**Background**

A rental firm hires out filming equipment to small crews and wants a folding quadcopter that carries an action camera on a three-axis gimbal. Hirers pack it in a hurry, land it hard and return it dusty. The firm already owns 14.8 V, 5,200 mAh packs (133 × 45 × 33.5 mm, 440 g, XT60 socket) and cameras (59 × 41 × 21 mm, 75 g), and both must fit.

**Goals**

- 550 mm between opposite motors.
- Hover for 13 minutes on one pack, at about 280 W.
- Full thrust at least 1.75 times the take-off weight.
- Steady the camera through 25° of pan and 30° of roll each way, and in tilt from straight down to 30° up, with a live picture on the ground.
- Fold and unfold by hand, with no part of the folding gear coming loose. Propellers may come off, also by hand.
- Fit a case 620 × 360 × 340 mm inside.
- Hang by its body in a rack bay 660 mm wide, 660 mm deep and 240 mm high.

**Constraints**

- Take-off mass at most 2.2 kg with camera and pack.
- Survive a 3 g landing, 55 N, taken by one side of the landing gear.
- Keep the camera 75 mm clear of level ground at any gimbal angle, for landing in grass.
- 100 craft a year, at about €2,400 each without camera and pack.
- The maker is a small machine shop that also assembles multicopters. It can't cut carbon fibre, and can't pay for tools that serve only one part.

# The design

## Lift and landing set the loads

**1. Four rotors with 230 mm propellers.** I estimate 1.9 kg at take-off, or 18.6 N, so each rotor lifts 4.7 N in a hover. A 2212 motor of 920 rpm per volt should give 9.6 N at full throttle: 38.4 / 18.6 = 2.06 times the weight. At the 2.2 kg limit the ratio is only 1.78, so thrust must be measured. The motor needs about 0.07 N m in a hover, against 0.1 N m rated. Two more rotors would add about 250 g and two sets of bought parts, which leaves only 50 g of the mass limit and hurts the price. With 550 mm across the diagonal, neighbouring motors stand 389 mm apart, which leaves 159 mm between propeller tips.

**2. The landing case is 55 N on one skid.** The skid lies 77 mm outboard of its leg's hinge, so the leg must resist 55 × 77 = 4.2 N m.

## A body that clamps four moving arms

**3. Two flat plates, 20 mm apart.** They are 160 × 157 mm and 2 mm thick, in aluminium 7075-T6, joined by eight spacers. Flight controller, power board and arm pivots lie between them. A moulded shell would save spacers and screws, but needs a mould. Carbon plates are beyond this shop.

**4. Arms swing level, fore and aft.** Fixed arms make the craft 429 mm wide over its pods, too wide for the case. Each arm therefore turns 45° about a pivot 72 mm from the centre. Folded length is 2 × (50.9 + 203 + 20) = 548 mm.

**5. Shape locks the arm, not friction.** A 10 N knock at the rotor, 203 mm from the pivot, puts 119 N on a lock 17 mm from it. At a friction of 0.2 on the plate's two faces, that would take 300 N of clamping from a thumb screw, every time. Instead, the screw's 6 mm shoulder drops 1 mm into a seat at either end of a curved slot. Three turns lift it 1.5 mm, clear of the seat, while the stud stays in its nut. A plain stud would come right out after about eight, and an arm that has lost its screw can swing in flight. So the stud has a tail below its thread, with a spring clip that meets the nut at four turns.

**6. Arm tubes of 16 mm, wall 1 mm, in 6061-T6.** At the root's mouth full thrust gives 9.6 × 162 / 166 = 9 MPa, and the tube bends 0.15 mm. The bore carries the leads.

## Legs that weight tries to open

**7. Hinged legs with tension stays.** Fixed legs keep the craft 300 mm high, too high for the rack bay, so each leg swings up to level. On the ground, weight splays the legs away from their lower stops, so a hinge with a stop can't hold them. Two thin stays run from each strut to sliders on the battery rails. Each pulls about 12.6 mm off the hinge axis: 4,235 / (2 × 12.6) = 168 N, or 33 MPa in its M3 thread.

**8. Captive plungers pin the sliders.** A 3 mm pin enters the rail with the leg down or folded. The knob stays out after a quarter turn, so one hand can free both sliders in turn. Loose pins would be lost on the first hire.

**9. The compass mast folds too.** The puck stands above the deck, away from the pack's currents, and reaches 364 mm, over the case's height. A hinge lays it forward by 75°, and a threaded collar covers the hinge in flight.

## Keeping a 75 g camera still

**10. Three direct-drive motors of one design.** Geared servos cost less, but their backlash would show in the picture. The worst steady load is on pan: about 150 g of roll and tilt links sit 17.5 mm ahead of its axis, so a 25° lean needs at most 0.15 × 9.81 × 0.0175 × sin 25° = 0.011 N m, against 0.02 rated. Each motor turns on two 4 × 7 × 2.5 bearings. A 3 g landing puts about 6 N along the pan shaft, little for that size. A tooth on each bell gives hard stops: 42° each way in pan and roll, and 135° down and 50° up in tilt.

**11. Soft mount with a backup.** Four silicone balls keep rotor vibration from the camera. Two pins through them catch the gimbal if a ball tears.

**12. The pack balances the gimbal.** The gimbal hangs ahead of the plates for a clear view. The 440 g pack sits 59 mm behind the centre and roughly offsets it. Its tray is phenolic laminate, which is light and doesn't conduct against the soft pack that hangs below it.

## Power and signal through the joints

**13. One plug is the isolator.** Full thrust draws an estimated 57 A, only 5% under the XT60's 60 A: measure it, and cap the throttle if need be. The power board gives each branch a fuse. Arm leads pass beside the pivots with a loop for folding. Gimbal strands run through hollow shafts with 2.5 mm clear, so they twist and don't wrap.

**14. Bought parts.** They include motors, propellers, speed controllers, control modules, video link, bearings, dampers, ball links, plungers and rubber feet. None is worth making at this volume.

## Making 100 a year

At even €4,000 a mould, the 13 nylon designs would add €520 to each craft of the first year. That settles most processes:

- **Fittings** (roots, pods, leg sockets, gimbal bracket): PA12, printed from powder. Nut pockets and wire ways cost nothing extra, but sliding bores need 0.3 mm of play.
- **Plates:** routed from sheet, with every feature cut square to the face, bar the tapped holes in the motor plates' edges.
- **Tubes:** sawn from drawn stock and cross-drilled in a jig; the rails are slotted too.
- **Tees:** turned and milled in aluminium, since their short sleeves take the skid's bending.
- **Gimbal links:** milled from 6061-T6, with motor seats cut while the block is solid.
- **Motor bases, bells, shafts and caps:** turned; the shafts are hardened and ground.
- **Lower damper plate:** laser-cut and bent.

## Assembly and service

1. Fit leg brackets, power board, gimbal bracket, spacers, hangers and pivots to the bottom plate.
2. Slide in the rails, threading on clips and sliders.
3. Build the arms, set them on their pivots, and close with the top plate. Turn in the lock screws, and push a clip onto each tail from the side of the arm that has no leads.
4. Add deck modules and mast, then legs and stays, set to length at their threads.
5. Build the gimbal from the cradle outward, hang it on three screws and clamp the camera in.
6. Fit tray, pack and video link. Check each motor's direction before the propellers go on.

Propellers unscrew by hand. Once the lock screws' clips are off, the top plate comes off without freeing the rails or pivots. An arm's supply leads are soldered to the power board, so changing an arm is bench work.

## Check against the brief

- **Motor diagonal:** met, 550 mm.
- **Pack and camera:** met at nominal size: a 165.5 mm tray, and 59.1 × 41.2 mm inside the cradle. Measure the firm's cameras before cutting it.
- **Hover:** to be tested. 14.8 × 5.2 × 0.8 / 280 = 0.22 h, or 13 minutes, with no reserve beyond the last fifth of the pack. If it falls short, mass must come off.
- **Thrust:** to be tested, 2.06 expected.
- **Camera angles:** to be tested. The controller allows 30° pan, 40° roll, and 130° down to 45° up. I estimate only 0.5 mm between the camera's cradle and the roll arm at the worst angle. Tolerances must be added up there, and the cradle's lugs narrowed on their inboard side if they use it up, as the camera bar has only 0.5 mm to the lens.
- **Live picture:** to be tested in range; the transmitter is on one leg.
- **Folding by hand:** met, with no tool. The mast collar is slow, at 12 turns. The lock nuts' nylon rings wear, so how many folds they last must be tested.
- **Nothing loose:** not shown yet. Three turns free an arm, and at four the lock screw stops, since its 4.25 mm clip can't pass the nut's 3 mm thread. How hard a twist the clip bears is to be tested.
- **Case:** met, 548 × 320 × 300 mm with legs down and propellers off.
- **Rack bay:** met in size only, 596 mm wide, 548 mm deep and at most 212 mm high with the legs level. What it hangs by isn't in the model yet, and must be agreed with the firm.
- **Mass:** to be tested, 1.9 kg estimated.
- **Landing:** to be tested. With both feet of one skid down, the skid sees 27.5 × 138.3 / 24.9 = 153 MPa. All 55 N on one foot doubles that to 306 MPa and loads one stay and its slider harder; this is the gear's weak case. 7075-T6 yields near 500 MPa; the stay, its M2 ball screws and the slider must still be worked out.
- **Ground clearance:** met, 89 mm at full roll and the worst tilt.
- **Dust:** not shown. Rotor motors and rails are open; a dust trial must settle whether they need covers.
- **Price:** not costed; to be summed before release. Printed fittings, bought drives and three like gimbal motors serve it.

design.py (build123d, millimetres) builds the pieces and their assembly, and ends with product, the parts list, where each made piece names the folder of its shop programs. Its other words: bodies: what moves as one, the first standing still; joins: how the copies of a body hold; joints: a tree, each at 0 in the pose drawn; after: joints that move first; holds_by: the pair that keeps a setting, or hand, or load; lifted: off the floor for this move; stops: copies that meet at the end of a range; loops: pins that close a linkage; cables: drawn only; order: each copy with the way it comes from, and how far; show: about six seconds of the product at work; comes_out: pulls right out; yearly: how many are made in a year; spec: the ratings, loads, sizes and flows of such a product; drives: what moves each axis; tools: tool points with their payload; balances: it walks, flies, swims or balances. Part 1 of 4:

FILE: design.py
"""A folding 550 mm quadcopter with a three-axis camera gimbal. The nose points to -y."""
import math
from functools import cache

from build123d import *



# ---- centre body
MOTOR_RADIUS = 275
ARM_Z = 230
GAP = 20  # between the plates
PLATE_T = 2
BELLY_Z = ARM_Z - GAP / 2 - PLATE_T
DECK_Z = ARM_Z + GAP / 2 + PLATE_T
PLATE_QUARTER = [(80, 14), (68, 22), (68, 44), (80, 56), (56, 80), (42, 66), (16, 68)]
PLATE_CORNER_R, WINDOW_R = 4, 4
DECK_POST = (38, 51)  # spacers under the black thumb screws
SIDE_POST = (60, 24)
DECK_WINDOW = (0, 13, 28, 26)  # x, y, width, length
DECK_GROMMET = (30, -32)  # for the modules' supply leads
BELLY_WINDOWS = [(0, 44, 48, 26), (41, 0, 18, 44), (-41, 0, 18, 44)]
GROMMET_HOLE, GROMMET_BORE, GROMMET_D, GROMMET_LIP = 16, 12, 21, 2
SUPPLY_LEADS = [(6, -33), (-6, -33)]  # plus and minus, each through a strain relief bushing
BUSHING_HOLE, BUSHING_FLATS, BUSHING_HEAD, BUSHING_TAIL, BUSHING_BORE = 8, 7.3, (11, 4.8), 7.2, 3.8
POWER_BOARD_Y, POWER_BOARD, POWER_BOARD_HOLES, POWER_BOARD_LIFT = -39, (52, 38), 30.5, 6
M2_CLEAR, M25_CLEAR, M3_CLEAR = 2.2, 2.7, 3.4
SOCKET_PLAY = 0.3  # of a tube or pin in a printed socket
PINCH_SLIT, WEB_T, PLUG_L = 1.8, 4.4, 22
NUT_POCKET = 5.6  # across flats, for an ISO 10511 M3 nut

# ---- arms, along x from the pivot
ARM_ANGLES = (45, 135, 225, 315)
FOLDS = (45, -45, 45, -45)  # to lie fore and aft
LEAD_SIDES = (-1, 1, -1, 1)  # the side of each pivot that the leads pass
PIVOT_RADIUS = 72
PIVOT_XY = PIVOT_RADIUS * math.cos(math.radians(45))
REACH = MOTOR_RADIUS - PIVOT_RADIUS
LOCK_X, LOCK_SLOT_W = 17, 3.6
LOCK_PAD_D, LOCK_NUT_Z, LOCK_TURNS = 12, 8.2, 3  # so many turns lift the screw's shoulder out of its seat
LOCK_STOP = 4  # after so many turns the clip on the screw's tail meets the nut, and keeps the screw in its arm
LOCK_CLIP = (1.5, 4.25, 0.4)  # bore, outside, thickness
LOCK_CLIP_Z = LOCK_NUT_Z - 4 - 0.5 * LOCK_STOP - GAP / 2 - PLATE_T  # the clip's upper face, from the deck
SLEEVE_D, WASHER_T = 6, 0.5
ROOT_HEAD_Z = GAP / 2 - WASHER_T - SOCKET_PLAY
TUBE_D, TUBE_WALL = 16, 1
TUBE_START, ARM_TUBE_L = 22, 169
ROOT_D, ROOT_END, ROOT_BOLT_X = 20, 41, 29
ROOT_PINCH = (37, 13.3)  # x, z
ROOT_EAR_W, ROOT_POST_D = 8, 9
HINGE_SLEEVE = (4.4, 5, 14)  # bore, outside, length: round an arm's three leads where they pass the pivot
HINGE_SLEEVE_Y = (ROOT_POST_D + HINGE_SLEEVE[1]) / 2
BAND_X, BAND_L = 120, 58  # orange sleeve
THUMB_D, THUMB_H, THUMB_BASE, THUMB_TAB, THUMB_STUD = 17, 13.5, 3, 2.5, 8
THUMB_EYE_D, THUMB_EYE_Z, THUMB_RUN_OUT = 2.5, 9, 1.9
SHOULDER_D, SHOULDER_H, THUMB_SEAT = 6, 1, (6.1, 1.2)  # under the head; diameter and depth of its seat in the deck
THUMB_TIP, CLIP_GROOVE_Z = LOCK_CLIP_Z - 1.4, LOCK_CLIP_Z - 0.44  # ends of the plain tail and of the clip's groove
THUMB_PROFILE = [(0.9, THUMB_TIP), (1.1, THUMB_TIP + 0.2), (1.1, CLIP_GROOVE_Z), (LOCK_CLIP[0] / 2, CLIP_GROOVE_Z), (LOCK_CLIP[0] / 2, LOCK_CLIP_Z), (1.1, LOCK_CLIP_Z),
                 (1.1, -THUMB_STUD), (1.5, 0.4 - THUMB_STUD), (1.5, -SHOULDER_H), (SHOULDER_D / 2 - 0.2, -SHOULDER_H), (SHOULDER_D / 2, 0.2 - SHOULDER_H),
                 (SHOULDER_D / 2, 0), (THUMB_D / 2 - 0.5, 0), (THUMB_D / 2, 0.5),
                 (THUMB_D / 2, THUMB_H - 4), (THUMB_D / 2 - 4, THUMB_H, 4)]
RED_TURNS, BLACK_TURNS = (125, 82, 35, 110), (0, 0, 78, 0)

# ---- pods, about the rotor axis at the arm's height
POD_D, POD_WALL, POD_BOTTOM, POD_TOP = 40, 1.6, -15.5, 13
POD_BORE = POD_D - 2 * POD_WALL
POD_STUB, POD_SLIT = 24, 1.2
POD_TUBE_END = TUBE_START + ARM_TUBE_L - REACH
POD_PIN_X, POD_PIN_Z = -15.3, -12
POD_GUARD_W, POD_GUARD_L, POD_GUARD_Z = 6, 7.5, -4.5
POD_COLUMN_R, POD_COVER_T = 15.4, 1.5
POD_SCREW_ANGLES = (45, 135, 225, 315)
POD_COVER_SCREWS = [(s * POD_COLUMN_R * math.sqrt(0.5), s * POD_COLUMN_R * math.sqrt(0.5)) for s in (1, -1)]
MOTOR_Z, MOTOR_PLATE_T, MOTOR_PLATE_D = 9.3, 4, POD_BORE - 0.4
MOTOR_PLATE_NOTCH = (-10, 15)  # x, width: clocks the plate on the tube's sleeve
MOTOR_LEAD_HOLE = (10, 0)
MOTOR_PLATE_VENTS = [(0, 0), MOTOR_LEAD_HOLE, (0, 11), (0, -11)]
MOTOR_PLATE_VENT_D, MOTOR_HEAD_D, MOTOR_HEAD_SINK = 6, 6, 1
RADIAL_TAP, RADIAL_DRILL = 4.4, 5.2
# the 2212 motor's standard face: M3 on 16 and 19
MOTOR_HOLES = [(r * math.cos(math.radians(a)), r * math.sin(math.radians(a))) for r, a in ((8, 45), (9.5, 135), (8, 225), (9.5, 315))]
MOTOR_D, MOTOR_H, MOTOR_STUD, MOTOR_SEAM_Z = 28, 22, 9, 16.5
MOTOR_BEARING, MOTOR_BEARING_Z = (4, 8, 3), (1.5, 15.5)

# ---- propellers, from the motor's seat
PROP_ANGLES = (-37, 38, -34, 38)
PROP_HUB_D, PROP_HUB_H, PROP_WAIST_Z = 14.5, 12.5, 7
BLADE_LAND = 0.8  # thickness of the edges
# radius, leading edge y, trailing edge y, height of the chord on the blade's axis, pitch angle, camber; the root flares into the hub
BLADE = [(3.5, 5.6, -5.6, 4.8, 10, 5.8), (15, 6.3, -8.5, 5.8, 23, 3.3), (25, 9, -14.5, 5.7, 26, 2.4), (35, 10, -16.5, 5.6, 24, 1.9),
         (45, 9.2, -14.3, 5.9, 21, 1.5), (55, 8.2, -12.2, 6.2, 18, 1.3), (65, 7.1, -10.6, 6.5, 15.5, 1.1), (75, 6, -9.4, 6.8, 13.5, 1),
         (85, 5, -8.4, 7, 12, 0.8), (95, 4, -7.5, 7.2, 10.5, 0.7), (105, 3, -6.6, 7.4, 9.5, 0.5), (115, 0.5, -4.8, 7.5, 9, 0.3)]
HUB_NUT_D, HUB_NUT_H, HUB_DOME_D = 9, 17.5, 12.5
HUB_NUT_TAP = 11
HUB_DOME_H = HUB_NUT_H - PROP_HUB_H - 0.5
HUB_NUT_PROFILE = [(HUB_NUT_D / 2 - 0.3, 0), (HUB_NUT_D / 2, 0.3), (HUB_NUT_D / 2, PROP_HUB_H), (HUB_DOME_D / 2, PROP_HUB_H),
                   (HUB_DOME_D / 2, PROP_HUB_H + 0.5), (0, HUB_NUT_H, (HUB_DOME_D ** 2 / 4 + HUB_DOME_H ** 2) / (2 * HUB_DOME_H))]

# ---- legs, down -z from the pivot, x outward
LEG_PIVOT_X, LEG_PIVOT_Z, LEG_LEAN = 74.5, 209, 21
LEG_FOLD = 90 - LEG_LEAN  # up to level
FOOT_D, FOOT_L, FOOT_DEPTH = 17, 22, 17
LEG_L = (LEG_PIVOT_Z - FOOT_D / 2) / math.cos(math.radians(LEG_LEAN))
TONGUE_W, TONGUE_HALF, FORK_W, FORK_PLAY = 9.6, 6.5, 20, 0.4
LEG_BRACKET_SCREW = (72, 11)
LEG_SOCKET_END, LEG_SOCKET_BOLT = 25, 18
STRUT_START, STRUT_L = 12, 196
SKID_D, SKID_L, SKID_BOLT_Y = 7, 306, 4.5
TEE_D, TEE_H, TEE_NECK_D, TEE_FLOOR = 19.5, 19, 17.5, LEG_L - STRUT_START - STRUT_L
TEE_SOCKET, TEE_LEAD, TEE_SKID_HOLE = TUBE_D + 0.2, 0.3, SKID_D + 0.1  # the strut's glue line; a slip fit on the skid
TEE_BOLT, TEE_BOLT_FLATS, TEE_BOLT_FLAT_Z = 13.5, 19, 10
TEE_SLEEVE_D, TEE_SLEEVE_R, TEE_SHOULDER_Z, TEE_SHOULDER_R = 11, 3, 5, 2
TEE_PROFILE = [(TEE_NECK_D / 2 - 0.8, -TEE_SLEEVE_D / 2), (TEE_NECK_D / 2, 0.8 - TEE_SLEEVE_D / 2), (TEE_NECK_D / 2, 4), (TEE_D / 2, 6.5, 3.7),
               (TEE_D / 2, TEE_H - 0.4), (TEE_D / 2 - 0.4, TEE_H)]
STAY_COLLAR_AT, STAY_COLLAR_H, STAY_EAR_Y = 41, 8, 13
STAY_D, STAY_THREAD, STAY_CHAMFER = 3, 9, 0.4  # M3 at both ends; the links' thread grips it, so it needs no lock nuts
LINK_L, LINK_SEAT, LINK_FLOOR = 16, 8.5, 7.5  # from the ball to the link's mouth, to the rod's end and to the end of the link's thread
BALL_D, BALL_LIFT, BALL_TOP = 4.8, 3.5, 2.7
LINK_WASHER = (2.2, 6, 0.5)  # wider than the ball, so that the eye can't come off

# ---- rails and battery
RAIL_D, RAIL_L, RAIL_Z = 9, 328, 205
RAIL_X = PIVOT_XY
RING_D = 13  # hangers, sliders and clips
HANGER_W, HANGER_PEG = 10, (4.5, 2.4, 1.5)  # x, diameter and height of the two pegs that clock it
LIMITER, LIMITER_HEAD = (3.3, 5, 4), (7, 1)  # bore, outside and length; diameter and height: a brass sleeve takes the preload of the hanger's screw
HANGER_GRIP = LIMITER[2] + LIMITER_HEAD[1]
HANGER_BOLT_Y, RAIL_KEY_HOLE = 2.5, 2.7  # the cross bolt stands aside, and a 2 mm key reaches that screw through the rail
SLIDER_Y, SLIDER_W, SLIDER_DROP, SLIDER_TAB = 92, 8, 9.5, (7, 10)
SLIDER_SLEEVE = (11.5, 18)  # diameter and length, so that the stay can't cock it
# a captive index plunger pins each slider to its rail, with the leg down or folded
PLUNGER_D, PLUNGER_L, PLUNGER_PIN, PLUNGER_TRAVEL = 6, 6, 3, 3
PLUNGER_HEX, PLUNGER_KNOB = (8, 2), (10, 6)  # across flats or diameter, and height
PLUNGER_SEAT, RAIL_PIN_HOLE = RAIL_D / 2 + 0.5 + PLUNGER_L, PLUNGER_PIN + 0.1
RAIL_SLOT_W, RAIL_SLOT_SPARE = 2.2, 0.5  # the tip of the slider's ball screw runs in it, and keeps the pin in line with its holes
CLIP_Y, CLIP_LUG = (59.5, 144), 9.5
TRAY_Z, TRAY_W, TRAY_Y = 197, 92, (56, 150)
BATTERY = (45, 133, 33.5)
BATTERY_Y, STRAP_Y, STRAP_W, STRAP_T = 59, 78, 20, 1.2
TRAY_SLOTS = [(x, y) for x in (-BATTERY[0] / 2 - 1, BATTERY[0] / 2 + 1) for y in (STRAP_Y, STRAP_Y + 40)]
TRAY_VENTS = [(x, y) for x in (-33, 33) for y in (84, 102, 120)]
TRAY_SLOT_W, TRAY_VENT_D = 4, 8
BATTERY_FRONT = BATTERY_Y - BATTERY[1] / 2
TRAY_TONGUE_W, BATTERY_STOP, BATTERY_STOP_SCREW_X = 42, (30, 7, 9), 9  # the tray runs on over the whole pack, to a stop
BATTERY_TAPE = (38, 125, 1.5)  # hook-and-loop, between tray and pack
TAPE = (20, 20, 1)  # double-sided foam tape

# ---- mast, from the deck
MAST_X, MAST_D, MAST_L, MAST_START = 66, 4, 95, 14
MAST_HOLES, MAST_FLANGE_T, MAST_LOBE_D, MAST_STUB_H = 15, 2.5, 6, 11
COLLAR_Z, COLLAR_TAP, COLLAR_BORE_TOP, COLLAR_LIFT = 4.5, 22, 24, 12  # lifted so far, it lets the mast fold
MAST_STUB_D, MAST_SHOULDER_D = 8.8, 13  # the stub passes inside the collar's thread
MAST_FOOT_PROFILE = [(14.5, 0), (14.5, MAST_FLANGE_T), (MAST_SHOULDER_D / 2, MAST_FLANGE_T), (MAST_SHOULDER_D / 2, COLLAR_Z), (MAST_STUB_D / 2, COLLAR_Z),
                     (MAST_STUB_D / 2, MAST_STUB_H - 0.5), (MAST_STUB_D / 2 - 0.5, MAST_STUB_H)]
MAST_PIN, MAST_PIN_Z, MAST_FORK_W, MAST_FORK_Z, MAST_FOLD = (2, 8), 7.5, 3.1, 5, 75  # the hinge under the collar
FERRULE_D, FERRULE_NECK, FERRULE_TOP, FERRULE_TONGUE, FERRULE_HEEL_R, FERRULE_HOLE = 10, 13.5, 21, 3, 3, 2.1  # M10 x 1 above its neck
FERRULE_PROFILE = [(MAST_STUB_D / 2, MAST_FORK_Z), (MAST_STUB_D / 2, FERRULE_NECK), (FERRULE_D / 2, FERRULE_NECK + 0.6), (FERRULE_D / 2, FERRULE_TOP - 0.6),
                   (FERRULE_D / 2 - 0.6, FERRULE_TOP)]
COLLAR_GROOVES, COLLAR_GROOVE_W, COLLAR_GROOVE_D = [5.8 + 1.6 * k for k in range(8)], 0.8, 13.2
COLLAR_D, COLLAR_CONE_Z = 14, 19
COLLAR_PROFILE = [(COLLAR_D / 2 - 0.4, COLLAR_Z), (COLLAR_D / 2, COLLAR_Z + 0.4), (COLLAR_D / 2, COLLAR_CONE_Z), (3.5, 31)]
SEAT_H, SEAT_BORE = 9, 7
SEAT_Z = MAST_START + MAST_L - SEAT_BORE
SEAT_PROFILE = [(3, 0), (5, SEAT_H - 1.5), (14, SEAT_H - 1.5), (14, SEAT_H - 0.3), (13.7, SEAT_H)]
ROD_BORE, MAST_TIE_Z = 4.1, 73.5
PUCK_D, PUCK_H, PUCK_OUTLET = 46, 10, 6.5
PUCK_NOSE = (1.5, 8, 6.5)  # how far it stands out; width and height at its tip

# ---- gimbal, from the point where roll and tilt cross
GIMBAL_Y, GIMBAL_Z = -145, 133
PAN_Y, PAN_FACE, ROLL_FACE, TILT_FACE = 17.5, 51, 45, -35  # the faces that carry the three motors
SWING, TILT_RANGE = 42, (-135, 50)  # to the stops, each way; the controller keeps to 30 in pan, 40 in roll, and -130 to 45 in tilt
# one motor, along z from the face that carries it
DRIVE_D, DRIVE_L, CARRIER_T, OUTPUT_T = 22, 13.5, 5, 3
SPIGOT_D, SPIGOT_L, SPIGOT_BORE, SPIGOT_FLAT, SPIGOT_RUN_OUT, SPIGOT_PLAY = 15, 9.3, 11.5, 6.7, 1.6, 0.05
CABLE_WAY, GROOVE_DEPTH, LEAD_HOLE_D, LEAD_HOLE_X = 3, 3.2, 1.5, 6.5
WAY = (-CABLE_WAY / 2, CABLE_WAY / 2)
PAN_SLOT_DEPTH, ROLL_SLOT_DEPTH = 4.5, 6.5
DRIVE_BEARING, POST_D, POST_H, POST_BORE = (4, 7, 2.5), 9, 10, 6
BEARING_SEAT = DRIVE_BEARING[1] + 0.02  # G7: the lower outer ring is bonded, and the upper one floats on a wave washer
WAVE_WASHER = (5.8, 6.9, 0.5)  # at its working height
UPPER_SEAT_Z = POST_H - DRIVE_BEARING[2] - WAVE_WASHER[2]
DRIVE_SPACER = (4.05, 5, POST_H - 2 * DRIVE_BEARING[2])  # between the inner rings: the bell's press passes by the balls
STATOR_D, STATOR_Z, STATOR_L, FLANGE_T = 17.2, 4, 5, 2
BASE_PROFILE = [(SPIGOT_D / 2 - 0.6, -SPIGOT_L), (SPIGOT_D / 2, 0.6 - SPIGOT_L), (SPIGOT_D / 2, 0), (DRIVE_D / 2, 0), (DRIVE_D / 2, FLANGE_T),
                (5, FLANGE_T), (5, STATOR_Z), (POST_D / 2 - 0.02, STATOR_Z), (POST_D / 2 - 0.02, POST_H - 0.3), (POST_D / 2 - 0.3, POST_H)]
BELL_Z, BELL_FLOOR, BELL_BORE, PILOT_D, PILOT_H = 2.5, 10.5, 20.4, 6, 0.8
# end stops: a tooth on the bell's rim runs in one of two tracks of the base's flange, and gives the encoder its zero
TOOTH_Z, TOOTH_ANGLE, TRACK_Z, TRACK_R, TRACK_CORNER_R = 1, 14, 0.7, 8.7, 1.3
BELL_TURNS, PAN_BASE_TURN = {"pan": 120, "roll": 0, "tilt": 240}, 30  # of each bell on its three screws; of the pan motor's base from the tail
TRACKS = [(90 - SWING, 90 + SWING), (BELL_TURNS["tilt"] - TILT_RANGE[1], BELL_TURNS["tilt"] - TILT_RANGE[0])]  # pan or roll; tilt
BELL_PROFILE = [(DRIVE_D / 2, TOOTH_Z), (DRIVE_D / 2, DRIVE_L - 0.5), (DRIVE_D / 2 - 0.5, DRIVE_L), (PILOT_D / 2 - 0.03, DRIVE_L),
                (PILOT_D / 2 - 0.03, DRIVE_L + PILOT_H - 0.3), (PILOT_D / 2 - 0.33, DRIVE_L + PILOT_H)]
OUTPUT_HOLES = [(5.8 * math.cos(math.radians(a)), 5.8 * math.sin(math.radians(a))) for a in (60, 180, 300)]
SINK_D = 4.6  # countersink for ISO 10642 M2
SHAFT_D, SHAFT_BORE, SHAFT_PRESS = 4, 2.8, 0.02  # ground h5, a push fit in the bearings; the bell is reamed this much smaller
MAGNET, MAGNET_Z = (4, 8, 3), -6.5
SHAFT_RELIEF = (0.5, 3.8)  # width and diameter of the grinding relief at the collar
SHAFT_PROFILE = [(1.75, MAGNET_Z), (MAGNET[0] / 2 - 0.06, MAGNET_Z + 0.3), (MAGNET[0] / 2 - 0.06, MAGNET_Z + MAGNET[2]), (2.5, MAGNET_Z + MAGNET[2]), (2.5, 0),
                 (SHAFT_D / 2, 0), (SHAFT_D / 2, DRIVE_L - 0.3), (1.75, DRIVE_L)]
CAP_D, CAP_L, CAP_DEPTH, CAP_TAP = 17.5, 12, 10.5, 6.3
CAP_LEAD = 0.2  # the mouth's chamfer takes the thread's sharp start away from the cables
CAP_HOLE_D, CAP_HOLES = 2, [(0, 5.5), (0, -5.5)]  # for a pin spanner
CAP_PROFILE = [(CAP_D / 2 - 0.6, -CAP_L), (CAP_D / 2, 0.6 - CAP_L), (CAP_D / 2, -0.3), (CAP_D / 2 - 0.3, 0)]
ENCODER_D, ENCODER_HOLE, ENCODER_NOTCH_X, THIN_BOARD_T = SPIGOT_BORE - 0.1, 2.6, 4.7, 0.8  # the spigot's bore centres the board
ENCODER_EARS, ENCODER_SLOT_W = (8.4, 13.4), 8.5  # and a slot across the spigot's end takes its two ears, and clocks it
STATOR_PAD_R, STATOR_PAD_ANGLES = 4.3, (-38, -56, -74)
# JST SUR, 0.8 pitch, 0.5 A: poles, and the height of a socket with its plug
POLES, PLUG_PITCH, PLUG_H = {"Phase plug": 3, "Sensor plug": 4, "Cradle plug": 6, "Roll plug": 8, "Tilt plug": 14, "Feed plug": 16}, 0.8, 3.9
ENCODER_PLUGS = {"Sensor plug": (0, 4), "Phase plug": (0, -4)}
PAN_PLUGS = {"Feed plug": (0, 26.5), "Roll plug": (-4.2, 22), "Tilt plug": (4.2, 27)}  # x, z
CRADLE_PLUG = (2, 6.5)  # x, z
ARM_W = 18  # pan and roll arm
COLUMN_Y, COLUMN_Z = ROLL_FACE - DRIVE_L + 0.5, DRIVE_D / 2 + 1.5
COLUMN_SEAM_YS, COLUMN_SEAM = (39.5, 43, 46.5), (1, 0.3)  # width, depth
PAN_ARM_TOP, PAN_ARM_BACK = PAN_FACE - DRIVE_L, ROLL_FACE + CARRIER_T
PAN_POCKETS, PAN_POCKET_DEPTH = [(2.2, 27.2, 8.8, 17.4), (-2.2, 22.3, 8.8, 15.4)], 13  # x, z, width, height
PAN_BOARD, PAN_BOARD_Z = (15, 24), 24
PAN_COVER_SCREWS = [(-5, 33), (5, 15.5)]  # x, z
PAN_COVER_SEAT, PAN_COVER_TAP, PAN_COVER_DRILL = 3.3, 5.5, 6.5
CAMERA, CAMERA_X = (59, 21, 41), 11  # GoPro HERO3 body
LENS, LENS_BASE = (27, 7.5, 24), (8, 2)  # x, z, diameter; corner radius and height of its square base
DISPLAY = (-6.5, 9, 12.5, 13.5)
CRADLE_T, CRADLE_H, CRADLE_LIP = 2.5, 36, (2, 24)
CRADLE_BACK = CAMERA[1] / 2 + CRADLE_T
CRADLE_X = (TILT_FACE + DRIVE_L, CAMERA_X + CAMERA[0] / 2 + 0.1 + CRADLE_LIP[0])
BAR_X, BAR_W, BAR_SCREW_Z, BAR_BOSS_Y, BAR_TOP = 12, 5, 25, 6, 27.5
BAR_SEAT_Y = BAR_BOSS_Y - 2
BAR_FOOT_Y = BAR_BOSS_Y - 0.2  # short of the lugs, so that the screws draw the bar onto the camera
PORT_WINDOW = (14, 24, 8)  # x, width, height: the camera's rear port
CAMERA_BOARD, CAMERA_BOARD_X, CAMERA_BOARD_SCREWS = (41, 20), 12, (-4, 28.5)
CAMERA_PLUG, CAMERA_PLUG_BASE = (18, 2.6, 3.2), (21, 5)  # the 30-pole blade of the HERO3's rear port, and how far it enters
BOARD_WASHER_T, CRADLE_COVER_SEAT = 1, 3.7
CRADLE_COVER_DEPTH, CRADLE_COVER_BACK = 9, (19, 24)  # x where its flat back ends, and that face's height
# damper mount, about the pan axis
DAMPER_R = 32
DAMPER_ANGLES = (45, 135, 225, 315)
DAMPER_D, DAMPER_H, NECK_D, BUTTON_D, BUTTON_T, DAMPER_BORE = 14, 9, 6.5, 9, 1, 4
SHEET_T, SHEET_DROP, SHEET_SLOPE, SHEET_BEND_R, SHEET_BEND_AT = 1.5, 5, 25, 1.5, 13
SHEET_HUB_D, SHEET_RING_D, SHEET_ARM_W, SHEET_SLOT = 24, 13, 8.5, (5, 2.5)
PAN_COLLAR_D, PAN_COLLAR_T, PAN_COLLAR_GAP = CAP_D + 1.5, CARRIER_T - SHEET_T, CABLE_WAY + 2
BALL_Z = PAN_FACE + SHEET_T - SHEET_DROP  # underside of the dampers' balls
CUP_Z = BALL_Z + DAMPER_H
CUP_D, CUP_BORE, CUP_H, UPPER_T, UPPER_RING, UPPER_ARM_W = 14, 11, 6.5, 3, (24, 31), 7
UPPER_SCREWS = [(0, -16), (15, 15), (-15, 15)]
CAP_PLAY, CAP_HEADROOM = 3, 3.5  # the dampers' travel: round and over the pan motor's cap
DAMPER_END = DAMPER_H / 2 + SHEET_T + BUTTON_T
PIN_D, PIN_HEAD_D, PIN_CAP_T, PIN_TRAVEL = 3, 8, 3.5, 1.5  # safety pins
PIN_STUD_D, PIN_RELIEF = 2, (1.2, 1.4)  # M2 for the cap; width and diameter of its run-out groove
PIN_L = 2 * DAMPER_END + PIN_TRAVEL
PIN_PROFILE = [(PIN_HEAD_D / 2, -1), (PIN_HEAD_D / 2, 0), (PIN_D / 2, 0), (PIN_D / 2, PIN_L), (PIN_STUD_D / 2, PIN_L),
               (PIN_STUD_D / 2, PIN_L + PIN_CAP_T - 0.25), (PIN_STUD_D / 2 - 0.25, PIN_L + PIN_CAP_T)]
BRACKET_STRUT_Y, BRACKET_STRUT_W, BRACKET_PAD_T, WING_T = -62.5, 12, 4, 5
BRACKET_TIE, BRACKET_TIE_SLOPE, BRACKET_TIE_H = (-82, -6.75), 21, 6.6  # y and z under the belly

# ---- cased modules: width, length, height, then x, y of the middle
FLIGHT_CONTROLLER = (46, 33, 18.5, 0, 0)  # between the plates
POWER_MODULE = (40, 28, 10, -1, -36)
RECEIVER = (25, 43, 14, -29.5, 4)
LAMP = (27, 30, 19, -57, -3)
GIMBAL_UNIT = (32, 42, 9.5, 34, 3)
OVERLAY_UNIT = (40, 24, 9, 6, 40)
BUS_PLUGS = [(-7, -12.5, 0), (8, -1.5, 180)]  # x, y, heading
SPEED_CONTROLLER = (13, 25, 5)
TRANSMITTER, TRANSMITTER_AT, TIE_AT = (20, 31, 46), 71, (56, 79)
LEAD_TIE_AT = 31

UP = (Align.CENTER, Align.CENTER, Align.MIN)
CUT = Mode.SUBTRACT
SIDES = (1, -1)
CORNERS = ((1, 1), (-1, 1), (-1, -1), (1, -1))


# ---------------------------------------------------------------- features

def polar(r, angle):
    return r * math.cos(math.radians(angle)), r * math.sin(math.radians(angle))


def mirrored(point):
    """The point in all four quadrants."""
    return [(sx * point[0], sy * point[1]) for sx, sy in CORNERS]


def boss(d, a, b, mode=Mode.ADD):
    """A cylinder from point a to point b."""
    way = Vector(b) - Vector(a)
    with Locations(Plane(a, z_dir=way)):
        Cylinder(d / 2, way.length, align=UP, mode=mode)


def bore(d, a, b, lead=0.0):
    """A hole from its mouth a to b, with a lead-in chamfer."""
    boss(d, a, b, CUT)
    if lead:
        with Locations(Plane(a, z_dir=Vector(b) - Vector(a))):
            Cone(d / 2 + lead, d / 2, lead, align=UP, mode=CUT)


def block(xs, ys, zs, mode=Mode.ADD):
    """A box between two values on each axis."""
    with Locations(Vector(*(sum(v) / 2 for v in (xs, ys, zs)))):
        Box(*(abs(v[1] - v[0]) for v in (xs, ys, zs)), mode=mode)


def turned(profile, mode=Mode.ADD):
    """Revolves an outline (r, z) that rises along z; a third number is the radius of a convex arc to that point."""
    ends = [(0, profile[0][1])] * bool(profile[0][0]), [(0, profile[-1][1])] * bool(profile[-1][0])
    points = [*ends[0], *profile, *ends[1]]
    with BuildSketch(Plane.XZ) as half:
        with BuildLine():
            for a, b in zip(points, points[1:] + points[:1]):
                RadiusArc(a[:2], b[:2], -b[2]) if len(b) > 2 else Line(a[:2], b)
        make_face()
    revolve(half.sketch, Axis.Z, mode=mode)


def tube_web(plane, length):
    """A web that reaches into a tube's end, so that a cross bolt along the plane's x clamps solid material."""
    with BuildSketch(plane) as web:
        Circle(TUBE_D / 2 - TUBE_WALL - SOCKET_PLAY / 2)
        Rectangle(TUBE_D, WEB_T, mode=Mode.INTERSECT)
    extrude(web.sketch, length)


def tube_plug(z):
    """A plug that is glued into a strut's end, down from its socket's floor at z."""
    r = TUBE_D / 2 - TUBE_WALL - SOCKET_PLAY / 2
    turned([(r - 0.8, z - PLUG_L), (r, z - PLUG_L + 0.8), (r, z)])


def nut_pocket(plane, depth):
    """Holds an M3 lock nut whose face bears on the plane; its flats face the plane's x."""
    with BuildSketch(plane) as pocket:
        RegularPolygon(NUT_POCKET / 2, 6, major_radius=False, rotation=30)
    extrude(pocket.sketch, depth, mode=CUT)


def sector(inner, outer, start, end):
    """A part of a ring, between two radii and two angles."""
    with BuildSketch() as face:
        with BuildLine():
            arcs = [CenterArc((0, 0), r, start, end - start) for r in (inner, outer)]
            for t in (0, 1):
                Line(arcs[0] @ t, arcs[1] @ t)
        make_face()
    return face.sketch


def flatted(d, flats):
    """A circle with two flats, which face y."""
    with BuildSketch() as face:
        Circle(d / 2)
        Rectangle(d, flats, mode=Mode.INTERSECT)
    return face.sketch


def spigot_hole(plane, depth, play=SPIGOT_PLAY):
    """The D-shaped hole that locates and clocks a gimbal motor's base; the flat is at the plane's -x."""
    with BuildSketch(plane) as hole:
        Circle(SPIGOT_D / 2 + play)
        with Locations((-SPIGOT_FLAT - play - 2, 0)):
            Rectangle(4, SPIGOT_D, mode=CUT)
    extrude(hole.sketch, -depth, mode=CUT)


def bell_seat(plane):
    """Pilot hole and countersinks of a link that is screwed to a gimbal motor's bell; the plane is that face."""
    at = lambda x, y, z: plane.from_local_coords((x, y, z))
    bore(PILOT_D, at(0, 0, 0), at(0, 0, OUTPUT_T))
    for x, y in OUTPUT_HOLES:
        bore(M2_CLEAR, at(x, y, OUTPUT_T), at(x, y, 0), (SINK_D - M2_CLEAR) / 2)


PAN_OUTPUT = Plane((0, PAN_Y, PAN_FACE), x_dir=(0, 1, 0), z_dir=(0, 0, -1))
PAN_PLANE = Plane(PAN_OUTPUT.origin, x_dir=polar(1, 90 - PAN_BASE_TURN), z_dir=(0, 0, -1))
ROLL_PLANE = Plane((0, ROLL_FACE, 0), x_dir=(0, 0, 1), z_dir=(0, -1, 0))
TILT_PLANE = Plane((TILT_FACE, 0, 0), x_dir=(0, 1, 0), z_dir=(1, 0, 0))
ROLL_OUTPUT = Plane((0, ROLL_FACE, 0), x_dir=(-1, 0, 0), z_dir=(0, -1, 0))


# ---------------------------------------------------------------- centre body

def plate_outline():
    half = PLATE_QUARTER + [(-x, y) for x, y in reversed(PLATE_QUARTER)]
    with BuildSketch() as outline:
        Polygon(*half, *[(-x, -y) for x, y in half], align=None)
        fillet(outline.vertices(), PLATE_CORNER_R)
    return outline.sketch


FRAME_HOLES = mirrored(DECK_POST) + mirrored(SIDE_POST) + mirrored((PIVOT_XY, PIVOT_XY))
MAST_SCREWS = [(MAST_X + x, y) for x, y in mirrored((MAST_HOLES / 2, MAST_HOLES / 2))]
POWER_BOARD_SCREWS = [(x, POWER_BOARD_Y + y) for x, y in mirrored((POWER_BOARD_HOLES / 2, POWER_BOARD_HOLES / 2))]
BELLY_HOLES = FRAME_HOLES + mirrored(LEG_BRACKET_SCREW) + POWER_BOARD_SCREWS + [(0, BRACKET_STRUT_Y)]
TRAY_SCREWS = [(s * (RAIL_X - CLIP_LUG), y) for y in CLIP_Y for s in SIDES]
BATTERY_STOP_SCREWS = [(s * BATTERY_STOP_SCREW_X, BATTERY_FRONT - BATTERY_STOP[1] / 2) for s in SIDES]
LOCK_SEATS = [tuple(Vector(polar(PIVOT_RADIUS, angle)) + Vector(polar(LOCK_X, angle + turn)))[:2] for angle, fold in zip(ARM_ANGLES, FOLDS) for turn in (0, fold)]
THUMB_SEATS = LOCK_SEATS + mirrored(DECK_POST)


@cache
def make_top_plate():
    short = math.degrees((LOCK_SLOT_W - 3) / 2 / LOCK_X)  # the slot's ends stop the thumb screw
    with BuildPart() as plate:
        extrude(plate_outline(), PLATE_T)
        with BuildSketch():
            with Locations(*FRAME_HOLES):
                Circle(M3_CLEAR / 2)
            with Locations(*MAST_SCREWS):
                Circle(M25_CLEAR / 2)
            with Locations(DECK_WINDOW[:2]):
                RectangleRounded(*DECK_WINDOW[2:], WINDOW_R)
            with Locations(DECK_GROMMET):
                Circle(GROMMET_HOLE / 2)
            for angle, fold in zip(ARM_ANGLES, FOLDS):  # lock slots
                with BuildLine(mode=Mode.PRIVATE) as track:
                    CenterArc(polar(PIVOT_RADIUS, angle), LOCK_X, min(angle, angle + fold) + short, abs(fold) - 2 * short)
                SlotArc(track.edge(), LOCK_SLOT_W)
        extrude(amount=PLATE_T, mode=CUT)
        for x, y in THUMB_SEATS:  # the screw's shoulder drops in at each end of its slot, and locks the arm
            bore(THUMB_SEAT[0], (x, y, PLATE_T), (x, y, PLATE_T - THUMB_SEAT[1]))
    return plate.part


@cache
def make_bottom_plate():
    with BuildPart() as plate:
        extrude(plate_outline(), PLATE_T)
        with BuildSketch():
            with Locations(*BELLY_HOLES):
                Circle(M3_CLEAR / 2)
            with Locations(*[point for s in SIDES for point in mirrored((PIVOT_XY + s * HANGER_PEG[0], PIVOT_XY))]):
                Circle((HANGER_PEG[1] + SOCKET_PLAY) / 2)
            with Locations(*SUPPLY_LEADS):
                add(flatted(BUSHING_HOLE, BUSHING_FLATS))
            for x, y, width, length in BELLY_WINDOWS:
                with Locations((x, y)):
                    RectangleRounded(width, length, WINDOW_R)
        extrude(amount=PLATE_T, mode=CUT)
    return plate.part


@cache
def make_thumb_screw():
    with BuildPart() as screw:
        turned(THUMB_PROFILE)
        for s in SIDES:
            block((-THUMB_D, THUMB_D), (s * THUMB_TAB / 2, s * THUMB_D), (THUMB_BASE, THUMB_H), CUT)
        bore(THUMB_EYE_D, (0, -THUMB_TAB, THUMB_EYE_Z), (0, THUMB_TAB, THUMB_EYE_Z))
    return screw.part


def tape(width, length):
    with BuildPart() as pad:
        with BuildSketch():
            RectangleRounded(width, length, 2)
        extrude(amount=TAPE[2])
    return pad.part


@cache
def make_tape_pad():
    return tape(*TAPE[:2])


@cache
def make_controller_pad():
    return tape(*SPEED_CONTROLLER[:2])


def drilled_tube(d, length, holes):
    """A tube along z from 0, with cross holes (diameter, z, direction, both walls)."""
    with BuildPart() as tube:
        Cylinder(d / 2, length, align=UP)
        Cylinder(d / 2 - TUBE_WALL, length, align=UP, mode=CUT)
        for hole, z, (x, y), both in holes:
            bore(hole, (x * d, y * d, z), (-x * d * both, -y * d * both, z))
    return tube.part


ARM_TUBE_HOLES = [(M25_CLEAR, ROOT_BOLT_X - TUBE_START, (0, 1), True), (2.3, REACH + POD_PIN_X - TUBE_START, (1, 0), False)]
STRUT_HOLES = [(M25_CLEAR, z - STRUT_START, (1, 0), True) for z in (LEG_SOCKET_BOLT, LEG_L - TEE_BOLT)]
SKID_HOLES = [(M2_CLEAR, SKID_L / 2 + s * SKID_BOLT_Y, (1, 0), True) for s in SIDES]


@cache
def make_arm_tube():
    return drilled_tube(TUBE_D, ARM_TUBE_L, ARM_TUBE_HOLES)


@cache
def make_strut():
    return drilled_tube(TUBE_D, STRUT_L, STRUT_HOLES)


@cache
def make_skid():
    return drilled_tube(SKID_D, SKID_L, SKID_HOLES)


# ---------------------------------------------------------------- arms

@cache
def make_arm_root():
    half, fork_end, (pinch_x, pinch_z) = GAP / 2 - WASHER_T, TUBE_START - 2, ROOT_PINCH
    with BuildPart() as root:
        boss(ROOT_D, (fork_end, 0, 0), (ROOT_END, 0, 0))
        for s in SIDES:  # flats that pass between the plates
            block((0, pinch_x - 4), (-ROOT_D, ROOT_D), (s * half, s * GAP), CUT)
        with BuildSketch():
            Circle(7)
            Polygon((0, -7), (fork_end + 4, -8.5), (fork_end + 4, 8.5), (0, 7), align=None)
        extrude(amount=half, both=True)
        block((-8, fork_end), (-ROOT_D, ROOT_D), (-4.5, 4.5), CUT)  # the wires' way in
        boss(ROOT_POST_D, (0, 0, -half), (0, 0, half))
        block((-8, 7), (-ROOT_D, ROOT_D), (ROOT_HEAD_Z, GAP), CUT)  # seat of the upper washer
        boss(LOCK_PAD_D, (LOCK_X, 0, LOCK_NUT_Z - 1), (LOCK_X, 0, GAP / 2))  # clamping pad
        with BuildSketch(Plane.XZ):  # pinch ears
            with Locations((pinch_x, pinch_z - 2)):
                RectangleRounded(2 * (ROOT_END - pinch_x), 12, 3.5)
        extrude(amount=ROOT_EAR_W / 2, both=True)
        bore(SLEEVE_D + SOCKET_PLAY, (0, 0, -half), (0, 0, ROOT_HEAD_Z), 0.4)
        bore(TUBE_D + SOCKET_PLAY, (ROOT_END, 0, 0), (TUBE_START, 0, 0), 0.5)
        bore(TUBE_D - 3, (fork_end - 0.5, 0, 0), (TUBE_START, 0, 0))  # opens into the nut's pocket
        bore(M3_CLEAR, (LOCK_X, 0, GAP / 2), (LOCK_X, 0, 0))
        nut_pocket(Plane((LOCK_X, 0, LOCK_NUT_Z), x_dir=(1, 0, 0), z_dir=(0, 0, -1)), LOCK_NUT_Z - WEB_T / 2)
        block((ROOT_BOLT_X - 3, ROOT_END), (-PINCH_SLIT / 2, PINCH_SLIT / 2), (0, GAP), CUT)
        tube_web(Plane.YZ.offset(fork_end), ROOT_BOLT_X + 4 - fork_end)  # the wires pass over and under it
        bore(M25_CLEAR, (pinch_x, -ROOT_D, pinch_z), (pinch_x, ROOT_D, pinch_z))
        bore(M25_CLEAR, (ROOT_BOLT_X, -ROOT_D, 0), (ROOT_BOLT_X, ROOT_D, 0))
        for s in SIDES:  # spot faces
            bore(6.2, (ROOT_BOLT_X, s * ROOT_D, 0), (ROOT_BOLT_X, s * (ROOT_D / 2 - 0.5), 0))
    return root.part


@cache
def make_pod():
    floor, plate_z = POD_BOTTOM + POD_COVER_T, MOTOR_Z - MOTOR_PLATE_T
    with BuildPart() as pod:
        boss(POD_D, (0, 0, POD_BOTTOM), (0, 0, POD_TOP))
        chamfer(pod.edges().filter_by(GeomType.CIRCLE), 0.4)
        boss(TUBE_D + 2.4, (-POD_STUB, 0, 0), (-POD_BORE / 2 + 2, 0, 0))
        bore(POD_BORE, (0, 0, POD_TOP), (0, 0, POD_BOTTOM), 0.4)
        with BuildSketch(Plane.YZ.offset(POD_TUBE_END + 1.2)):  # the sleeve inside, narrowed for the motor plate
            Circle(TUBE_D / 2 + 1.8)
            with Locations((0, plate_z - 0.2)):
                Rectangle(POD_D, POD_D, align=(Align.CENTER, Align.MIN), mode=CUT)
                Rectangle(MOTOR_PLATE_NOTCH[1] - 0.6, MOTOR_PLATE_T, align=(Align.CENTER, Align.MIN))
        inner = extrude(amount=-POD_D / 2, mode=Mode.PRIVATE)
        add(inner & Cylinder(POD_D / 2 - 0.5, POD_D, mode=Mode.PRIVATE))
        boss(6, (POD_PIN_X, 0, POD_PIN_Z), (POD_PIN_X, 0, -5))
        for angle in POD_SCREW_ANGLES:  # columns between cover and motor plate
            x, y = polar(POD_COLUMN_R, angle)
            boss(6.4, (x, y, floor), (x, y, plate_z))
            bore(M2_CLEAR, (*polar(POD_D, angle), MOTOR_Z - MOTOR_PLATE_T / 2), (0, 0, MOTOR_Z - MOTOR_PLATE_T / 2))
        for x, y in POD_COVER_SCREWS:
            bore(1.7, (x, y, floor), (x, y, floor + 7))
        bore(TUBE_D + SOCKET_PLAY, (-POD_STUB, 0, 0), (POD_TUBE_END, 0, 0), 0.3)
        bore(TUBE_D - 3, (POD_TUBE_END, 0, 0), (-8, 0, 0))
        with BuildSketch(Plane.YZ.offset(POD_TUBE_END + 1.2)):  # a tongue inside the tube keeps the leads off the screw's point
            Circle(TUBE_D / 2 - TUBE_WALL - SOCKET_PLAY / 2)
            with Locations((0, POD_GUARD_Z)):
                Rectangle(POD_GUARD_W, TUBE_D, align=(Align.CENTER, Align.MAX), mode=Mode.INTERSECT)
        extrude(amount=-POD_GUARD_L)
        bore(1.7, (POD_PIN_X, 0, POD_PIN_Z), (POD_PIN_X, 0, 0))
        block((-POD_D, 0), (-POD_SLIT / 2, POD_SLIT / 2), (MOTOR_Z, POD_TOP), CUT)  # slit in the rim, over the arm
    return pod.part


@cache
def make_pod_cover():
    with BuildPart() as cover:
        with BuildSketch():
            Circle(POD_BORE / 2 - 0.2)
            with Locations(*POD_COVER_SCREWS):
                Circle(1.25, mode=CUT)
            for x, length in ((11.5, 12), (15.5, 9)):  # the cooling air leaves here
                with Locations((x, 0), (-x, 0)):
                    SlotOverall(length, 2, rotation=90, mode=CUT)
        extrude(amount=POD_COVER_T)
    return cover.part


@cache
def make_motor_plate():
    with BuildPart() as plate:
        with BuildSketch() as outline:
            Circle(MOTOR_PLATE_D / 2)
            with Locations((MOTOR_PLATE_NOTCH[0] - 10, 0)):
                RectangleRounded(20, MOTOR_PLATE_NOTCH[1], 1.5, mode=CUT)
            with Locations(*MOTOR_PLATE_VENTS):
                Circle(MOTOR_PLATE_VENT_D / 2, mode=CUT)
        extrude(amount=MOTOR_PLATE_T)
        for x, y in MOTOR_HOLES:
            bore(M3_CLEAR, (x, y, 0), (x, y, MOTOR_PLATE_T))
            bore(MOTOR_HEAD_D, (x, y, 0), (x, y, MOTOR_HEAD_SINK))
        for angle in POD_SCREW_ANGLES:
            at = lambda depth: (*polar(MOTOR_PLATE_D / 2 - depth, angle), MOTOR_PLATE_T / 2)
            bore(2, at(0), at(RADIAL_TAP))
            bore(1.6, at(0), at(RADIAL_DRILL))
    return plate.part


def chord(row, hand):
    """The two ends of a blade's chord, from -y to +y. Hand 1 turns anticlockwise."""
    r, lead, trail, z, pitch, _ = row
    return [Vector(r, hand * y, z + y * math.tan(math.radians(pitch))) for y in (trail, lead)[::hand]]


def propeller(hand):
    land, r, sections = Vector(0, 0, BLADE_LAND / 2), PROP_HUB_D / 2, []
    for row in BLADE:  # flat face, arched back
        a, b = chord(row, hand)
        back = Edge.make_three_point_arc(a + land, (a + b) / 2 + land + Vector(0, 0, row[-1]), b + land)
        sections.append(Face(Wire([back, *Wire.make_polygon([b + land, b - land, a - land, a + land], close=False).edges()])))
    with BuildPart() as blade:
        loft(sections)
    with BuildPart() as prop:
        turned([(r - 0.7, 0), (r, PROP_WAIST_Z - 1.4), (r, PROP_WAIST_Z + 1.4), (HUB_DOME_D / 2 + 0.4, PROP_HUB_H)])
        with PolarLocations(0, 2):
            add(blade.part)
        bore(HUB_NUT_D, (0, 0, 0), (0, 0, PROP_HUB_H))
    return prop.part


@cache
def make_propeller_ccw():
    return propeller(1)


@cache
def make_propeller_cw():
    return propeller(-1)


@cache
def make_hub_nut():
    with BuildPart() as nut:  # the propeller's insert, M6 x 1 for the motor's stud
        turned(HUB_NUT_PROFILE)
        bore(6, (0, 0, 0), (0, 0, HUB_NUT_TAP))
    return nut.part


# ---------------------------------------------------------------- legs

@cache
def make_leg_bracket():
    top, (screw_x, screw_y) = BELLY_Z - LEG_PIVOT_Z, LEG_BRACKET_SCREW
    with BuildPart() as bracket:  # origin on the pivot, upright
        with BuildSketch(Plane.XY.offset(top)):
            with Locations((-2.5, 0)):
                RectangleRounded(18, 2 * screw_y + 8, 4)
        extrude(amount=-5)
        with BuildSketch(Plane.XZ):
            Circle(6.5)
            Polygon((-11.5, top), (-11.5, 0), (-6.5, -7.5), (0, -6.5), (6.5, 0), (6.5, top), align=None)
        extrude(amount=FORK_W / 2, both=True)
        with BuildSketch(Plane.XZ):  # the fork: its two inner faces stop the leg, down and level
            stop = [Vector(-TONGUE_HALF, z).rotate(Axis.Z, LEG_LEAN) for z in (-12, TONGUE_HALF / math.tan(math.radians(45 + LEG_LEAN / 2)) + 4.9)]
            Polygon(stop[0], (12, -14), (12, TONGUE_HALF), (stop[1].X, TONGUE_HALF), align=None)
        extrude(amount=(TONGUE_W + FORK_PLAY) / 2, both=True, mode=CUT)
        bore(3 + SOCKET_PLAY, (0, -FORK_W, 0), (0, FORK_W, 0))
        for s in SIDES:  # for M3 heat-set inserts
            bore(4, (screw_x - LEG_PIVOT_X, s * screw_y, top), (screw_x - LEG_PIVOT_X, s * screw_y, top - 5))
    return bracket.part

@cache
def make_leg_socket():
    with BuildPart() as socket:
        turned([(ROOT_D / 2 - 0.5, -LEG_SOCKET_END), (ROOT_D / 2, 0.5 - LEG_SOCKET_END), (ROOT_D / 2, -STRUT_START), (8, 2 - STRUT_START)])
        with BuildSketch(Plane.XZ):
            Circle(TONGUE_HALF - 0.3)
            Polygon((-TONGUE_HALF + 0.3, 0), (-TONGUE_HALF, -3), (-TONGUE_HALF, -STRUT_START), (TONGUE_HALF, -STRUT_START), (TONGUE_HALF, -3),
                    (TONGUE_HALF - 0.3, 0), align=None)
        extrude(amount=TONGUE_W / 2, both=True)
        bore(3 + SOCKET_PLAY, (0, -TONGUE_W, 0), (0, TONGUE_W, 0))
        bore(TUBE_D + SOCKET_PLAY, (0, 0, -LEG_SOCKET_END), (0, 0, -STRUT_START), 0.5)
        tube_plug(-STRUT_START)
        bore(M25_CLEAR, (-ROOT_D, 0, -LEG_SOCKET_BOLT), (ROOT_D, 0, -LEG_SOCKET_BOLT))
        for s in SIDES:
            bore(6.2, (s * ROOT_D, 0, -LEG_SOCKET_BOLT), (s * (ROOT_D / 2 - 0.5), 0, -LEG_SOCKET_BOLT))
    return socket.part


@cache
def make_stay_collar():
    with BuildPart() as collar:
        with BuildSketch():
            Circle(TUBE_D / 2 + 1.5)
            with Locations((2.5, 0)):
                RectangleRounded(5, 2 * STAY_EAR_Y + STAY_COLLAR_H, 1)
        extrude(amount=STAY_COLLAR_H / 2, both=True)
        bore(TUBE_D + SOCKET_PLAY, (0, 0, STAY_COLLAR_H / 2), (0, 0, -STAY_COLLAR_H / 2), 0.3)
        for s in SIDES:  # for M2 heat-set inserts
            bore(3, (0, s * STAY_EAR_Y, 0), (5, s * STAY_EAR_Y, 0))
    return collar.part


@cache
def make_tee():
    half = TEE_SLEEVE_D / 2
    side = [(half, -half), (half, TEE_SHOULDER_Z), (TEE_D, TEE_SHOULDER_Z), (TEE_D, TEE_BOLT_FLAT_Z), (TEE_BOLT_FLATS / 2, TEE_BOLT_FLAT_Z), (TEE_BOLT_FLATS / 2, TEE_H)]
    with BuildPart() as tee:  # origin on the skid's axis; its short sleeve takes the moment of a landing on one foot
        turned(TEE_PROFILE)
        with BuildSketch(Plane.XZ) as outline:  # the sleeve's cheeks, and flats for the strut's bolt
            Polygon(*side, *[(-x, z) for x, z in reversed(side)], align=None)
            fillet(outline.vertices().sort_by_distance((0, TEE_SHOULDER_Z))[:2], TEE_SHOULDER_R)
            fillet(outline.vertices().group_by(Axis.Y)[0], TEE_SLEEVE_R)
        extrude(amount=TEE_D, both=True, mode=Mode.INTERSECT)
        bore(TEE_SOCKET, (0, 0, TEE_H), (0, 0, TEE_FLOOR), TEE_LEAD)
        bore(TEE_SKID_HOLE, (0, -TEE_D, 0), (0, TEE_D, 0))
        bore(M25_CLEAR, (-TEE_D, 0, TEE_BOLT), (TEE_D, 0, TEE_BOLT))
        for s in SIDES:
            bore(M2_CLEAR, (-TEE_D, s * SKID_BOLT_Y, 0), (TEE_D, s * SKID_BOLT_Y, 0))
    return tee.part


@cache
def make_foot():
    r = FOOT_D / 2
    with BuildPart() as foot:  # z = 0 at the mouth
        turned([(r - 1.5, 0), (r, 1.5, 1.5), (r, FOOT_L - 1.5), (r - 1.5, FOOT_L, 1.5)])
        bore(SKID_D - 0.5, (0, 0, 0), (0, 0, FOOT_DEPTH), 0.6)  # stretched over the skid
    return foot.part


def leg_ball(lean):
    """x and z of a stay's ball on the leg."""
    arm = Vector(-BALL_LIFT, -STAY_COLLAR_AT).rotate(Axis.Z, lean)
    return LEG_PIVOT_X + arm.X, LEG_PIVOT_Z + arm.Y


RAIL_BALL = (RAIL_X, RAIL_Z - SLIDER_DROP - BALL_LIFT)
STAY_SPAN = math.hypot(math.dist(leg_ball(LEG_LEAN), RAIL_BALL), SLIDER_Y - STAY_EAR_Y)
STAY_L = STAY_SPAN - 2 * LINK_SEAT
SLIDER_FOLDED_Y = STAY_EAR_Y + math.sqrt(STAY_SPAN ** 2 - math.dist(leg_ball(LEG_LEAN + LEG_FOLD), RAIL_BALL) ** 2)


@cache
def make_stay_rod():
    with BuildPart() as rod:
        Cylinder(STAY_D / 2, STAY_L, align=UP)
        chamfer(rod.edges().filter_by(GeomType.CIRCLE), STAY_CHAMFER)
    return rod.part


# ---------------------------------------------------------------- rails and battery tray (origins on the rail's axis, but for the tray and its stop)

RAIL_HOLES = [(d, RAIL_L / 2 + s * y, way, both) for s in SIDES for d, y, way, both in (
    (RAIL_KEY_HOLE, PIVOT_XY, (0, 1), True), (M2_CLEAR, PIVOT_XY + HANGER_BOLT_Y, (1, 0), True),  # at a hanger
    (RAIL_PIN_HOLE, SLIDER_FOLDED_Y, (1, 0), False), (RAIL_PIN_HOLE, SLIDER_Y, (1, 0), False))]  # leg folded; leg down
RAIL_SLOTS = [RAIL_L / 2 + s * (SLIDER_FOLDED_Y + SLIDER_Y) / 2 for s in SIDES]
RAIL_SLOT_L = SLIDER_Y - SLIDER_FOLDED_Y + 2 * RAIL_SLOT_SPARE  # between centres


@cache
def make_rail():
    with BuildPart() as rail:  # along z; x points outward and y down
        add(drilled_tube(RAIL_D, RAIL_L, RAIL_HOLES))
        with BuildSketch(Plane.XZ):
            with Locations(*[(0, z) for z in RAIL_SLOTS]):
                SlotCenterToCenter(RAIL_SLOT_L, RAIL_SLOT_W, rotation=90)
        extrude(amount=-RAIL_D, mode=CUT)
    return rail.part


@cache
def make_hanger():
    top, (peg_x, peg_d, peg_h) = BELLY_Z - RAIL_Z, HANGER_PEG
    with BuildPart() as hanger:
        with BuildSketch(Plane.XZ):
            Circle(RING_D / 2)
            Polygon((-RING_D / 2, -2.5), (RING_D / 2, -2.5), (RING_D / 2, top), (-RING_D / 2, top), align=None)
        extrude(amount=HANGER_W / 2, both=True)
        for s in SIDES:
            boss(peg_d, (s * peg_x, 0, top), (s * peg_x, 0, top + peg_h))
            bore(RAIL_D + SOCKET_PLAY, (0, s * HANGER_W / 2, 0), (0, 0, 0), 0.4)
        bore(M2_CLEAR, (-RING_D, HANGER_BOLT_Y, 0), (RING_D, HANGER_BOLT_Y, 0))
        bore(LIMITER[1], (0, 0, top), (0, 0, 0))
        bore(LIMITER_HEAD[0] + SOCKET_PLAY, (0, 0, 0), (0, 0, top - LIMITER[2]))  # the limiter comes in by the rail's bore
        bore(6, (0, 0, -RING_D), (0, 0, 0))  # its punch, and then its screw, from below
    return hanger.part


@cache
def make_slider():
    (sleeve_d, sleeve_l), (tab_w, tab_top), r = SLIDER_SLEEVE, SLIDER_TAB, RING_D / 2
    with BuildPart() as slider:
        with BuildSketch(Plane.XZ):
            Circle(r)
            with Locations((0, tab_top / 2)):
                RectangleRounded(tab_w, tab_top, 1.5)
        extrude(amount=SLIDER_W / 2, both=True)
        boss(sleeve_d, (0, -sleeve_l / 2, 0), (0, sleeve_l / 2, 0))
        boss(SLIDER_W - 0.2, (0, 0, 0), (0, 0, -SLIDER_DROP))
        boss(2 * PLUNGER_D, (0, 0, 0), (PLUNGER_SEAT, 0, 0))  # seat of the plunger
        for s in SIDES:
            bore(RAIL_D + SOCKET_PLAY, (0, s * sleeve_l / 2, 0), (0, 0, 0), 0.3)
        bore(PLUNGER_D + 1, (PLUNGER_SEAT, 0, 0), (0, 0, 0))  # for an M6 heat-set insert
        bore(3, (0, 0, -SLIDER_DROP), (0, 0, 0))  # for an M2 heat-set insert, whose screw reaches on into the rail's slot
    return slider.part


CLIP_TOP = 2.5


@cache
def make_tray_clip():
    foot = TRAY_Z + PLATE_T - RAIL_Z
    with BuildPart() as clip:
        with BuildSketch(Plane.XZ):
            Circle(-foot)
            Polygon((-CLIP_LUG - 3.5, foot), (0, foot), (0, CLIP_TOP), (-CLIP_LUG - 3.5, CLIP_TOP), align=None)
            with Locations((-CLIP_LUG, -1.6)):
                Rectangle(12, PINCH_SLIT, mode=CUT)
        extrude(amount=3.5, both=True)
        bore(RAIL_D + SOCKET_PLAY, (0, 3.5, 0), (0, -3.5, 0), 0.3)
        bore(M25_CLEAR, (-CLIP_LUG, 0, foot), (-CLIP_LUG, 0, CLIP_TOP))
    return clip.part


@cache
def make_battery_tray():
    nose = BATTERY_FRONT - BATTERY_STOP[1] - 1
    with BuildPart() as tray:
        with BuildSketch() as outline:
            for width, front in ((TRAY_W, TRAY_Y[0]), (TRAY_TONGUE_W, nose)):
                with Locations((0, (front + TRAY_Y[1]) / 2)):
                    Rectangle(width, TRAY_Y[1] - front)
            fillet(outline.vertices(), 4)
            with Locations(*TRAY_SCREWS, *BATTERY_STOP_SCREWS):
                Circle(M25_CLEAR / 2, mode=CUT)
            with Locations(*TRAY_SLOTS):
                SlotCenterToCenter(STRAP_W, TRAY_SLOT_W, rotation=90, mode=CUT)
            with Locations(*TRAY_VENTS):
                Circle(TRAY_VENT_D / 2, mode=CUT)
        extrude(amount=PLATE_T)
    return tray.part


@cache
def make_battery_stop():
    width, depth, height = BATTERY_STOP
    with BuildPart() as stop:  # hangs from z = 0; the pack's front meets it at y = 0
        with BuildSketch(Plane.YZ):
            Polygon((0, 0), (-depth, 0), (-depth, 3 - height), (3 - depth, -height), (-1, -height), (0, 1 - height), align=None)
        extrude(amount=width / 2, both=True)
        for s in SIDES:
            bore(1.7, (s * BATTERY_STOP_SCREW_X, -depth / 2, 0), (s * BATTERY_STOP_SCREW_X, -depth / 2, 2 - height))
    return stop.part


# ---------------------------------------------------------------- mast

@cache
def make_mast_foot():
    with BuildPart() as foot:  # a forked stub on a four-lobed flange
        with BuildSketch() as flange:
            Circle(7.5)
            for angle in (45, 135):
                SlotCenterToCenter(MAST_HOLES * math.sqrt(2), MAST_LOBE_D, rotation=angle)
            fillet([v for v in flange.vertices() if abs(math.hypot(v.X, v.Y) - 7.5) < 0.01], 2.2)
            with GridLocations(MAST_HOLES, MAST_HOLES, 2, 2):
                Circle(M25_CLEAR / 2, mode=CUT)
        extrude(amount=MAST_FLANGE_T)
        turned(MAST_FOOT_PROFILE[2:])
        block((-MAST_FORK_W / 2, MAST_FORK_W / 2), (-MAST_HOLES, MAST_HOLES), (MAST_FORK_Z, MAST_STUB_H), CUT)  # fixes the compass's heading
        bore(MAST_PIN[0], (-MAST_HOLES, 0, MAST_PIN_Z), (MAST_HOLES, 0, MAST_PIN_Z))
    return foot.part


@cache
def ferrule_heel():
    """What is cut from the tongue, in y and z. The sole stops the mast upright on the fork's floor, and the flank stops it folded."""
    heel, rise = -(MAST_PIN_Z - MAST_FORK_Z) * math.tan(math.radians(MAST_FOLD / 2)), FERRULE_NECK - MAST_FORK_Z
    with BuildSketch() as tongue:
        Polygon((heel, MAST_FORK_Z), (FERRULE_D, MAST_FORK_Z), (FERRULE_D, FERRULE_NECK), (heel - rise / math.tan(math.radians(MAST_FOLD)), FERRULE_NECK), align=None)
        fillet(tongue.vertices().sort_by_distance((heel, MAST_FORK_Z))[0], FERRULE_HEEL_R)
    with BuildSketch() as waste:
        with Locations((0, MAST_FORK_Z)):
            Rectangle(2 * FERRULE_D, rise, align=(Align.CENTER, Align.MIN))
        add(tongue.sketch, mode=CUT)
    return waste.sketch
